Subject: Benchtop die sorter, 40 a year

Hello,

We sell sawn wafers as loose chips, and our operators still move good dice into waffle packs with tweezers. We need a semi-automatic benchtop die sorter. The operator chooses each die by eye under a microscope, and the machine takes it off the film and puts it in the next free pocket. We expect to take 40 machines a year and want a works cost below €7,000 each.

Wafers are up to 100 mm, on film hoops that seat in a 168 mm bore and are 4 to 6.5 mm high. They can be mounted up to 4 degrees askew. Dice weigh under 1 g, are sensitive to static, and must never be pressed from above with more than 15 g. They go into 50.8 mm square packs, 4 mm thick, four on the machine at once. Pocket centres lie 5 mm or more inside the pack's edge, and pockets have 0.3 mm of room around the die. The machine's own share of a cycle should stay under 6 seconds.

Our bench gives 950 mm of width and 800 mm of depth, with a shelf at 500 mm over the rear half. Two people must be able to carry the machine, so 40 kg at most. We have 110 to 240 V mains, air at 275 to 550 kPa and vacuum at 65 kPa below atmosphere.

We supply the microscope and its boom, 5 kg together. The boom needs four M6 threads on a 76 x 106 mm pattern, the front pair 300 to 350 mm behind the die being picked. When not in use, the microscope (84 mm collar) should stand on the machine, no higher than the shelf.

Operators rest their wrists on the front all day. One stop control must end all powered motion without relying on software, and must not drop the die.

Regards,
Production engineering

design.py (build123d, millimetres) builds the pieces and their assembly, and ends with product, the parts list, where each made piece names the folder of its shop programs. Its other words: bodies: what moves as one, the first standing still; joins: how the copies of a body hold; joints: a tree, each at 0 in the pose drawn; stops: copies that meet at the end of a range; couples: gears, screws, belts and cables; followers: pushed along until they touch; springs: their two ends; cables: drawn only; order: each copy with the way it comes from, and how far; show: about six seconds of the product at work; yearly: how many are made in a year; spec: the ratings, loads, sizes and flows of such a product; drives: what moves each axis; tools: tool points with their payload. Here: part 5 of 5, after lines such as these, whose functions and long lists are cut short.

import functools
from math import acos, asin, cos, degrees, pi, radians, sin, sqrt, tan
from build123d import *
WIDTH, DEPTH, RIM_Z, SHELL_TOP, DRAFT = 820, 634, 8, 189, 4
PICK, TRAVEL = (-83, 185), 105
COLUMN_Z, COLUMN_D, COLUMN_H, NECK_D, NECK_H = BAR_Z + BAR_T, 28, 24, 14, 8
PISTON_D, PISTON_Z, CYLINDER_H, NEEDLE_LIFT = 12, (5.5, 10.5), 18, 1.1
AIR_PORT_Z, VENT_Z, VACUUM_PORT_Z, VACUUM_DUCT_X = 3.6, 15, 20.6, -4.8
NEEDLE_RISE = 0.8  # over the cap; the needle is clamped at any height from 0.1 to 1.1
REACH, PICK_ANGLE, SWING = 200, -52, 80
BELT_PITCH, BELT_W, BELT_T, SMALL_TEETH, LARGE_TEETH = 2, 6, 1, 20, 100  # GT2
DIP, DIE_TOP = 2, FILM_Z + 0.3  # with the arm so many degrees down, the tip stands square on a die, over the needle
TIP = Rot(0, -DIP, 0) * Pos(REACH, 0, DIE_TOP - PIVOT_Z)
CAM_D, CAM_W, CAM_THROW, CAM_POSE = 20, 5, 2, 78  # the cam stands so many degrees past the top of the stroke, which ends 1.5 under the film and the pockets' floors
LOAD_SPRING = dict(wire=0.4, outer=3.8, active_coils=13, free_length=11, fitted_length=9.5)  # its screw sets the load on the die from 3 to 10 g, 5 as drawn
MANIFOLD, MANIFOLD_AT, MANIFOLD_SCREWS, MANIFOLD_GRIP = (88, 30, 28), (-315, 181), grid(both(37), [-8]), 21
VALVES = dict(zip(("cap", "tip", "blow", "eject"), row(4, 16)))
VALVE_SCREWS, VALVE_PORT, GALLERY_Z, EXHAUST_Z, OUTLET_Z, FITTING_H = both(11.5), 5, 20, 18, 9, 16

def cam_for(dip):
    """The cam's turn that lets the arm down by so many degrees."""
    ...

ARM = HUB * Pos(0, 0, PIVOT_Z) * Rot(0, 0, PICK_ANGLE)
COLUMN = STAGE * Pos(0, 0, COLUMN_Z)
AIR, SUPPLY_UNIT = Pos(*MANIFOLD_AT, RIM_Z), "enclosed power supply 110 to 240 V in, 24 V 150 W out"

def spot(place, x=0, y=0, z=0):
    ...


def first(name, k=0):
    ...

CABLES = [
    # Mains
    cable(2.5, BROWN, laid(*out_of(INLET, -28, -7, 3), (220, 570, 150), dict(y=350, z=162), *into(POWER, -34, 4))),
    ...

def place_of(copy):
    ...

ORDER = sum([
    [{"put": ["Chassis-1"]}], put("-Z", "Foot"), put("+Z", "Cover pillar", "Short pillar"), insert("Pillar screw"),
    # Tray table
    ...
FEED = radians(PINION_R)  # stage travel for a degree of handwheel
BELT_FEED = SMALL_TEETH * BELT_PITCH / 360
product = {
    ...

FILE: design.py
    "couples": [
        {"follows": "stage x", "drive": "x wheel", "ratio": FEED, "between": ["Rack-1", "Pinion-1"]},
        {"follows": "stage y", "drive": "y wheel", "ratio": -FEED, "between": ["Rack-2", "Pinion-2"]},
        {"follows": "swing rotor", "drive": "swing", "ratio": LARGE_TEETH / SMALL_TEETH, "between": ["Motor pulley-1", "Large pulley-1"], "belt": "Swing belt-1"},
        {"follows": "x rotor", "drive": "tray x", "ratio": 1 / BELT_FEED, "between": ["Motor pulley-2", "X belt clamp-1"], "belt": "Tray belt-1"},
        {"follows": "x idler", "drive": "x rotor", "between": ["Idler-1", "Motor pulley-2"], "belt": "Tray belt-1"},
        {"follows": "y rotor", "drive": "tray y", "ratio": 1 / BELT_FEED, "between": ["Y motor pulley-1", "Y belt clamp-1"], "belt": "Tray belt-2"},
        {"follows": "y idler", "drive": "y rotor", "between": ["Idler-2", "Y motor pulley-1"], "belt": "Tray belt-2"},
    ],
    "followers": [{"joint": "lift", "between": ["Follower outer-1", "Lift cam-1"], "toward": 1}],
    "springs": [
        {"copy": "Ejector spring-1", "from": ["needle", (*PICK, COLUMN_Z + PISTON_Z[1])], "to": ["frame", (*PICK, COLUMN_Z + CYLINDER_H)]},
        {"copy": "Load spring-1", "from": ["turret", tuple(place_of("Load spring-1").position)], "to": ["arm", tuple((place_of("Load spring-1") * Pos(0, 0, LOAD_SPRING["fitted_length"])).position)]},
    ],
    "drives": [
        {"joint": "swing", "by": ["Swing motor-1", "Swing rotor-1"], "rated": 2, "peak": 2.6, "speed": 110, "brake": False},
        {"joint": "lift cam", "by": ["Lift motor-1", "Lift rotor-1"], "rated": 0.012, "peak": 0.016, "speed": 360, "brake": False},
        {"joint": "tray x", "by": ["Tray X motor-1", "Tray X rotor-1"], "rated": 50, "peak": 69, "speed": 300, "brake": False},  # run at 0.8 A, so that the shutter pushes a finger with under 75 N
        {"joint": "tray y", "by": ["Tray Y motor-1", "Tray Y rotor-1"], "rated": 25, "peak": 33, "speed": 150, "brake": False},
        {"joint": "eject", "by": ["Ejector column-1", "Ejector piston-1"], "rated": 31, "peak": 62, "speed": 10, "brake": False},  # 12 mm piston at 2.75 and 5.5 bar; spring and seal take 23 N of it
    ],
    "tools": [{"on": "Pickup tip-1", "at": tuple(spot(ARM * TIP)), "payload_kg": 0.001}],
    # Supply rails and what they feed
    #   110 to 240 V, 3 A at most, 4 A time-lag fuse: inlet, power switch (live core), supply.
    #   Earth: inlet to the bare chassis, and from there a lead each to supply, both panels, top cover, wrist-strap socket, tip and tray table.
    #     Stage, ejector and wafer ring drain through their bare pillars, masked seats and preloaded ball guides.
    #   24 V, 6.5 A from the supply to the power board, whose 0.5 A fuses feed the processor board (0.2 A), the valve board (0.3 A) and the stop loop.
    #   24 V motor rail, 3.2 A at most: 4 A fuse, two relays in series, soft start, driver board. Each contact of the stop switch
    #     holds one relay in. The ejector valve and the processor's sense input hang on this rail behind a 0.5 A fuse, so the stop
    #     cuts all four motors and vents the ejector without the processor, while tip vacuum stays on.
    #     No plug of the power board fits another's socket: JST VH with two pins for the supply and three for the motors, XH with two for the
    #     valves, three for the processor and four for the stop, PH with two for the ejector and three for the sense input. Middle pins of three stay empty.
    #   5 V: a 1 A converter on each of the three boards; the processor's also feeds the keypad.
    #   Swing (1 A), lift (0.4 A), tray X (0.8 A) and tray Y (0.8 A) motors: one A4988 each on the driver board, four-core leads.
    #   Cap, tip, blow-off and ejector valves (42 mA each): transistors on the valve board, two-core leads. The blow-off opens for 0.1 s as tip vacuum ends.
    #     The ejector valve and its rail have JST PH plugs of two and three pins, which fit no other socket of that board.
    #   Four home sensors, vacuum switch and pedal socket: inputs of the valve board, which a ribbon joins to the processor.
    #   Keypad and button box: key matrix of the processor, by ribbon and five cores. No brakes, encoders or fan.
    "cables": CABLES,
    "order": ORDER,
    "show": [
        {"move": {"lift cam": -CAM_POSE, "x wheel": 220, "y wheel": 180, "tray x": -80, "tray y": 45}, "seconds": 1.2},
        {"move": {"lift cam": cam_for(DIP)}, "seconds": 0.5},
        {"move": {"eject": NEEDLE_LIFT, "lift cam": cam_for(DIP - degrees(NEEDLE_RISE / REACH))}, "seconds": 0.3},
        {"move": {"lift cam": -CAM_POSE, "eject": 0}, "seconds": 0.4},
        {"move": {"swing": SWING}, "seconds": 0.9},
        {"move": {"lift cam": cam_for(DIP + 0.1)}, "seconds": 0.5},
        {"move": {"lift cam": -CAM_POSE}, "seconds": 0.5},
        {"move": {"swing": 0, "tray x": -30, "tray y": -15, "x wheel": -180, "y wheel": -110}, "seconds": 1.2},
        {"move": {"lift cam": 0, "tray x": 0, "tray y": 0, "x wheel": 0, "y wheel": 0}, "seconds": 0.8},
    ],
    "spec": {
        "size": [WIDTH, None, 430], "volts": 230, "watts": 150,
        "grams": 32000,
        "flows": [
            {"of": "air", "bar": 2.75, "in": tuple(spot(first("Small barb"), z=-4)), "out": tuple(spot(COLUMN, 4, 0, AIR_PORT_Z)), "bore": 1},
            {"of": "air", "in": tuple(spot(COLUMN, 3.5, 0, COLUMN_H + NECK_H + 2)), "out": tuple(spot(first("Small barb", 1), z=-4)), "bore": 1},
            {"of": "air", "in": tuple(spot(AIR, VALVES["eject"], -VALVE_PORT, MANIFOLD[2] - 2)), "out": tuple(spot(AIR, VALVES["eject"], 2 - MANIFOLD[1] / 2, EXHAUST_Z)), "bore": 1},
        ],
    },
}
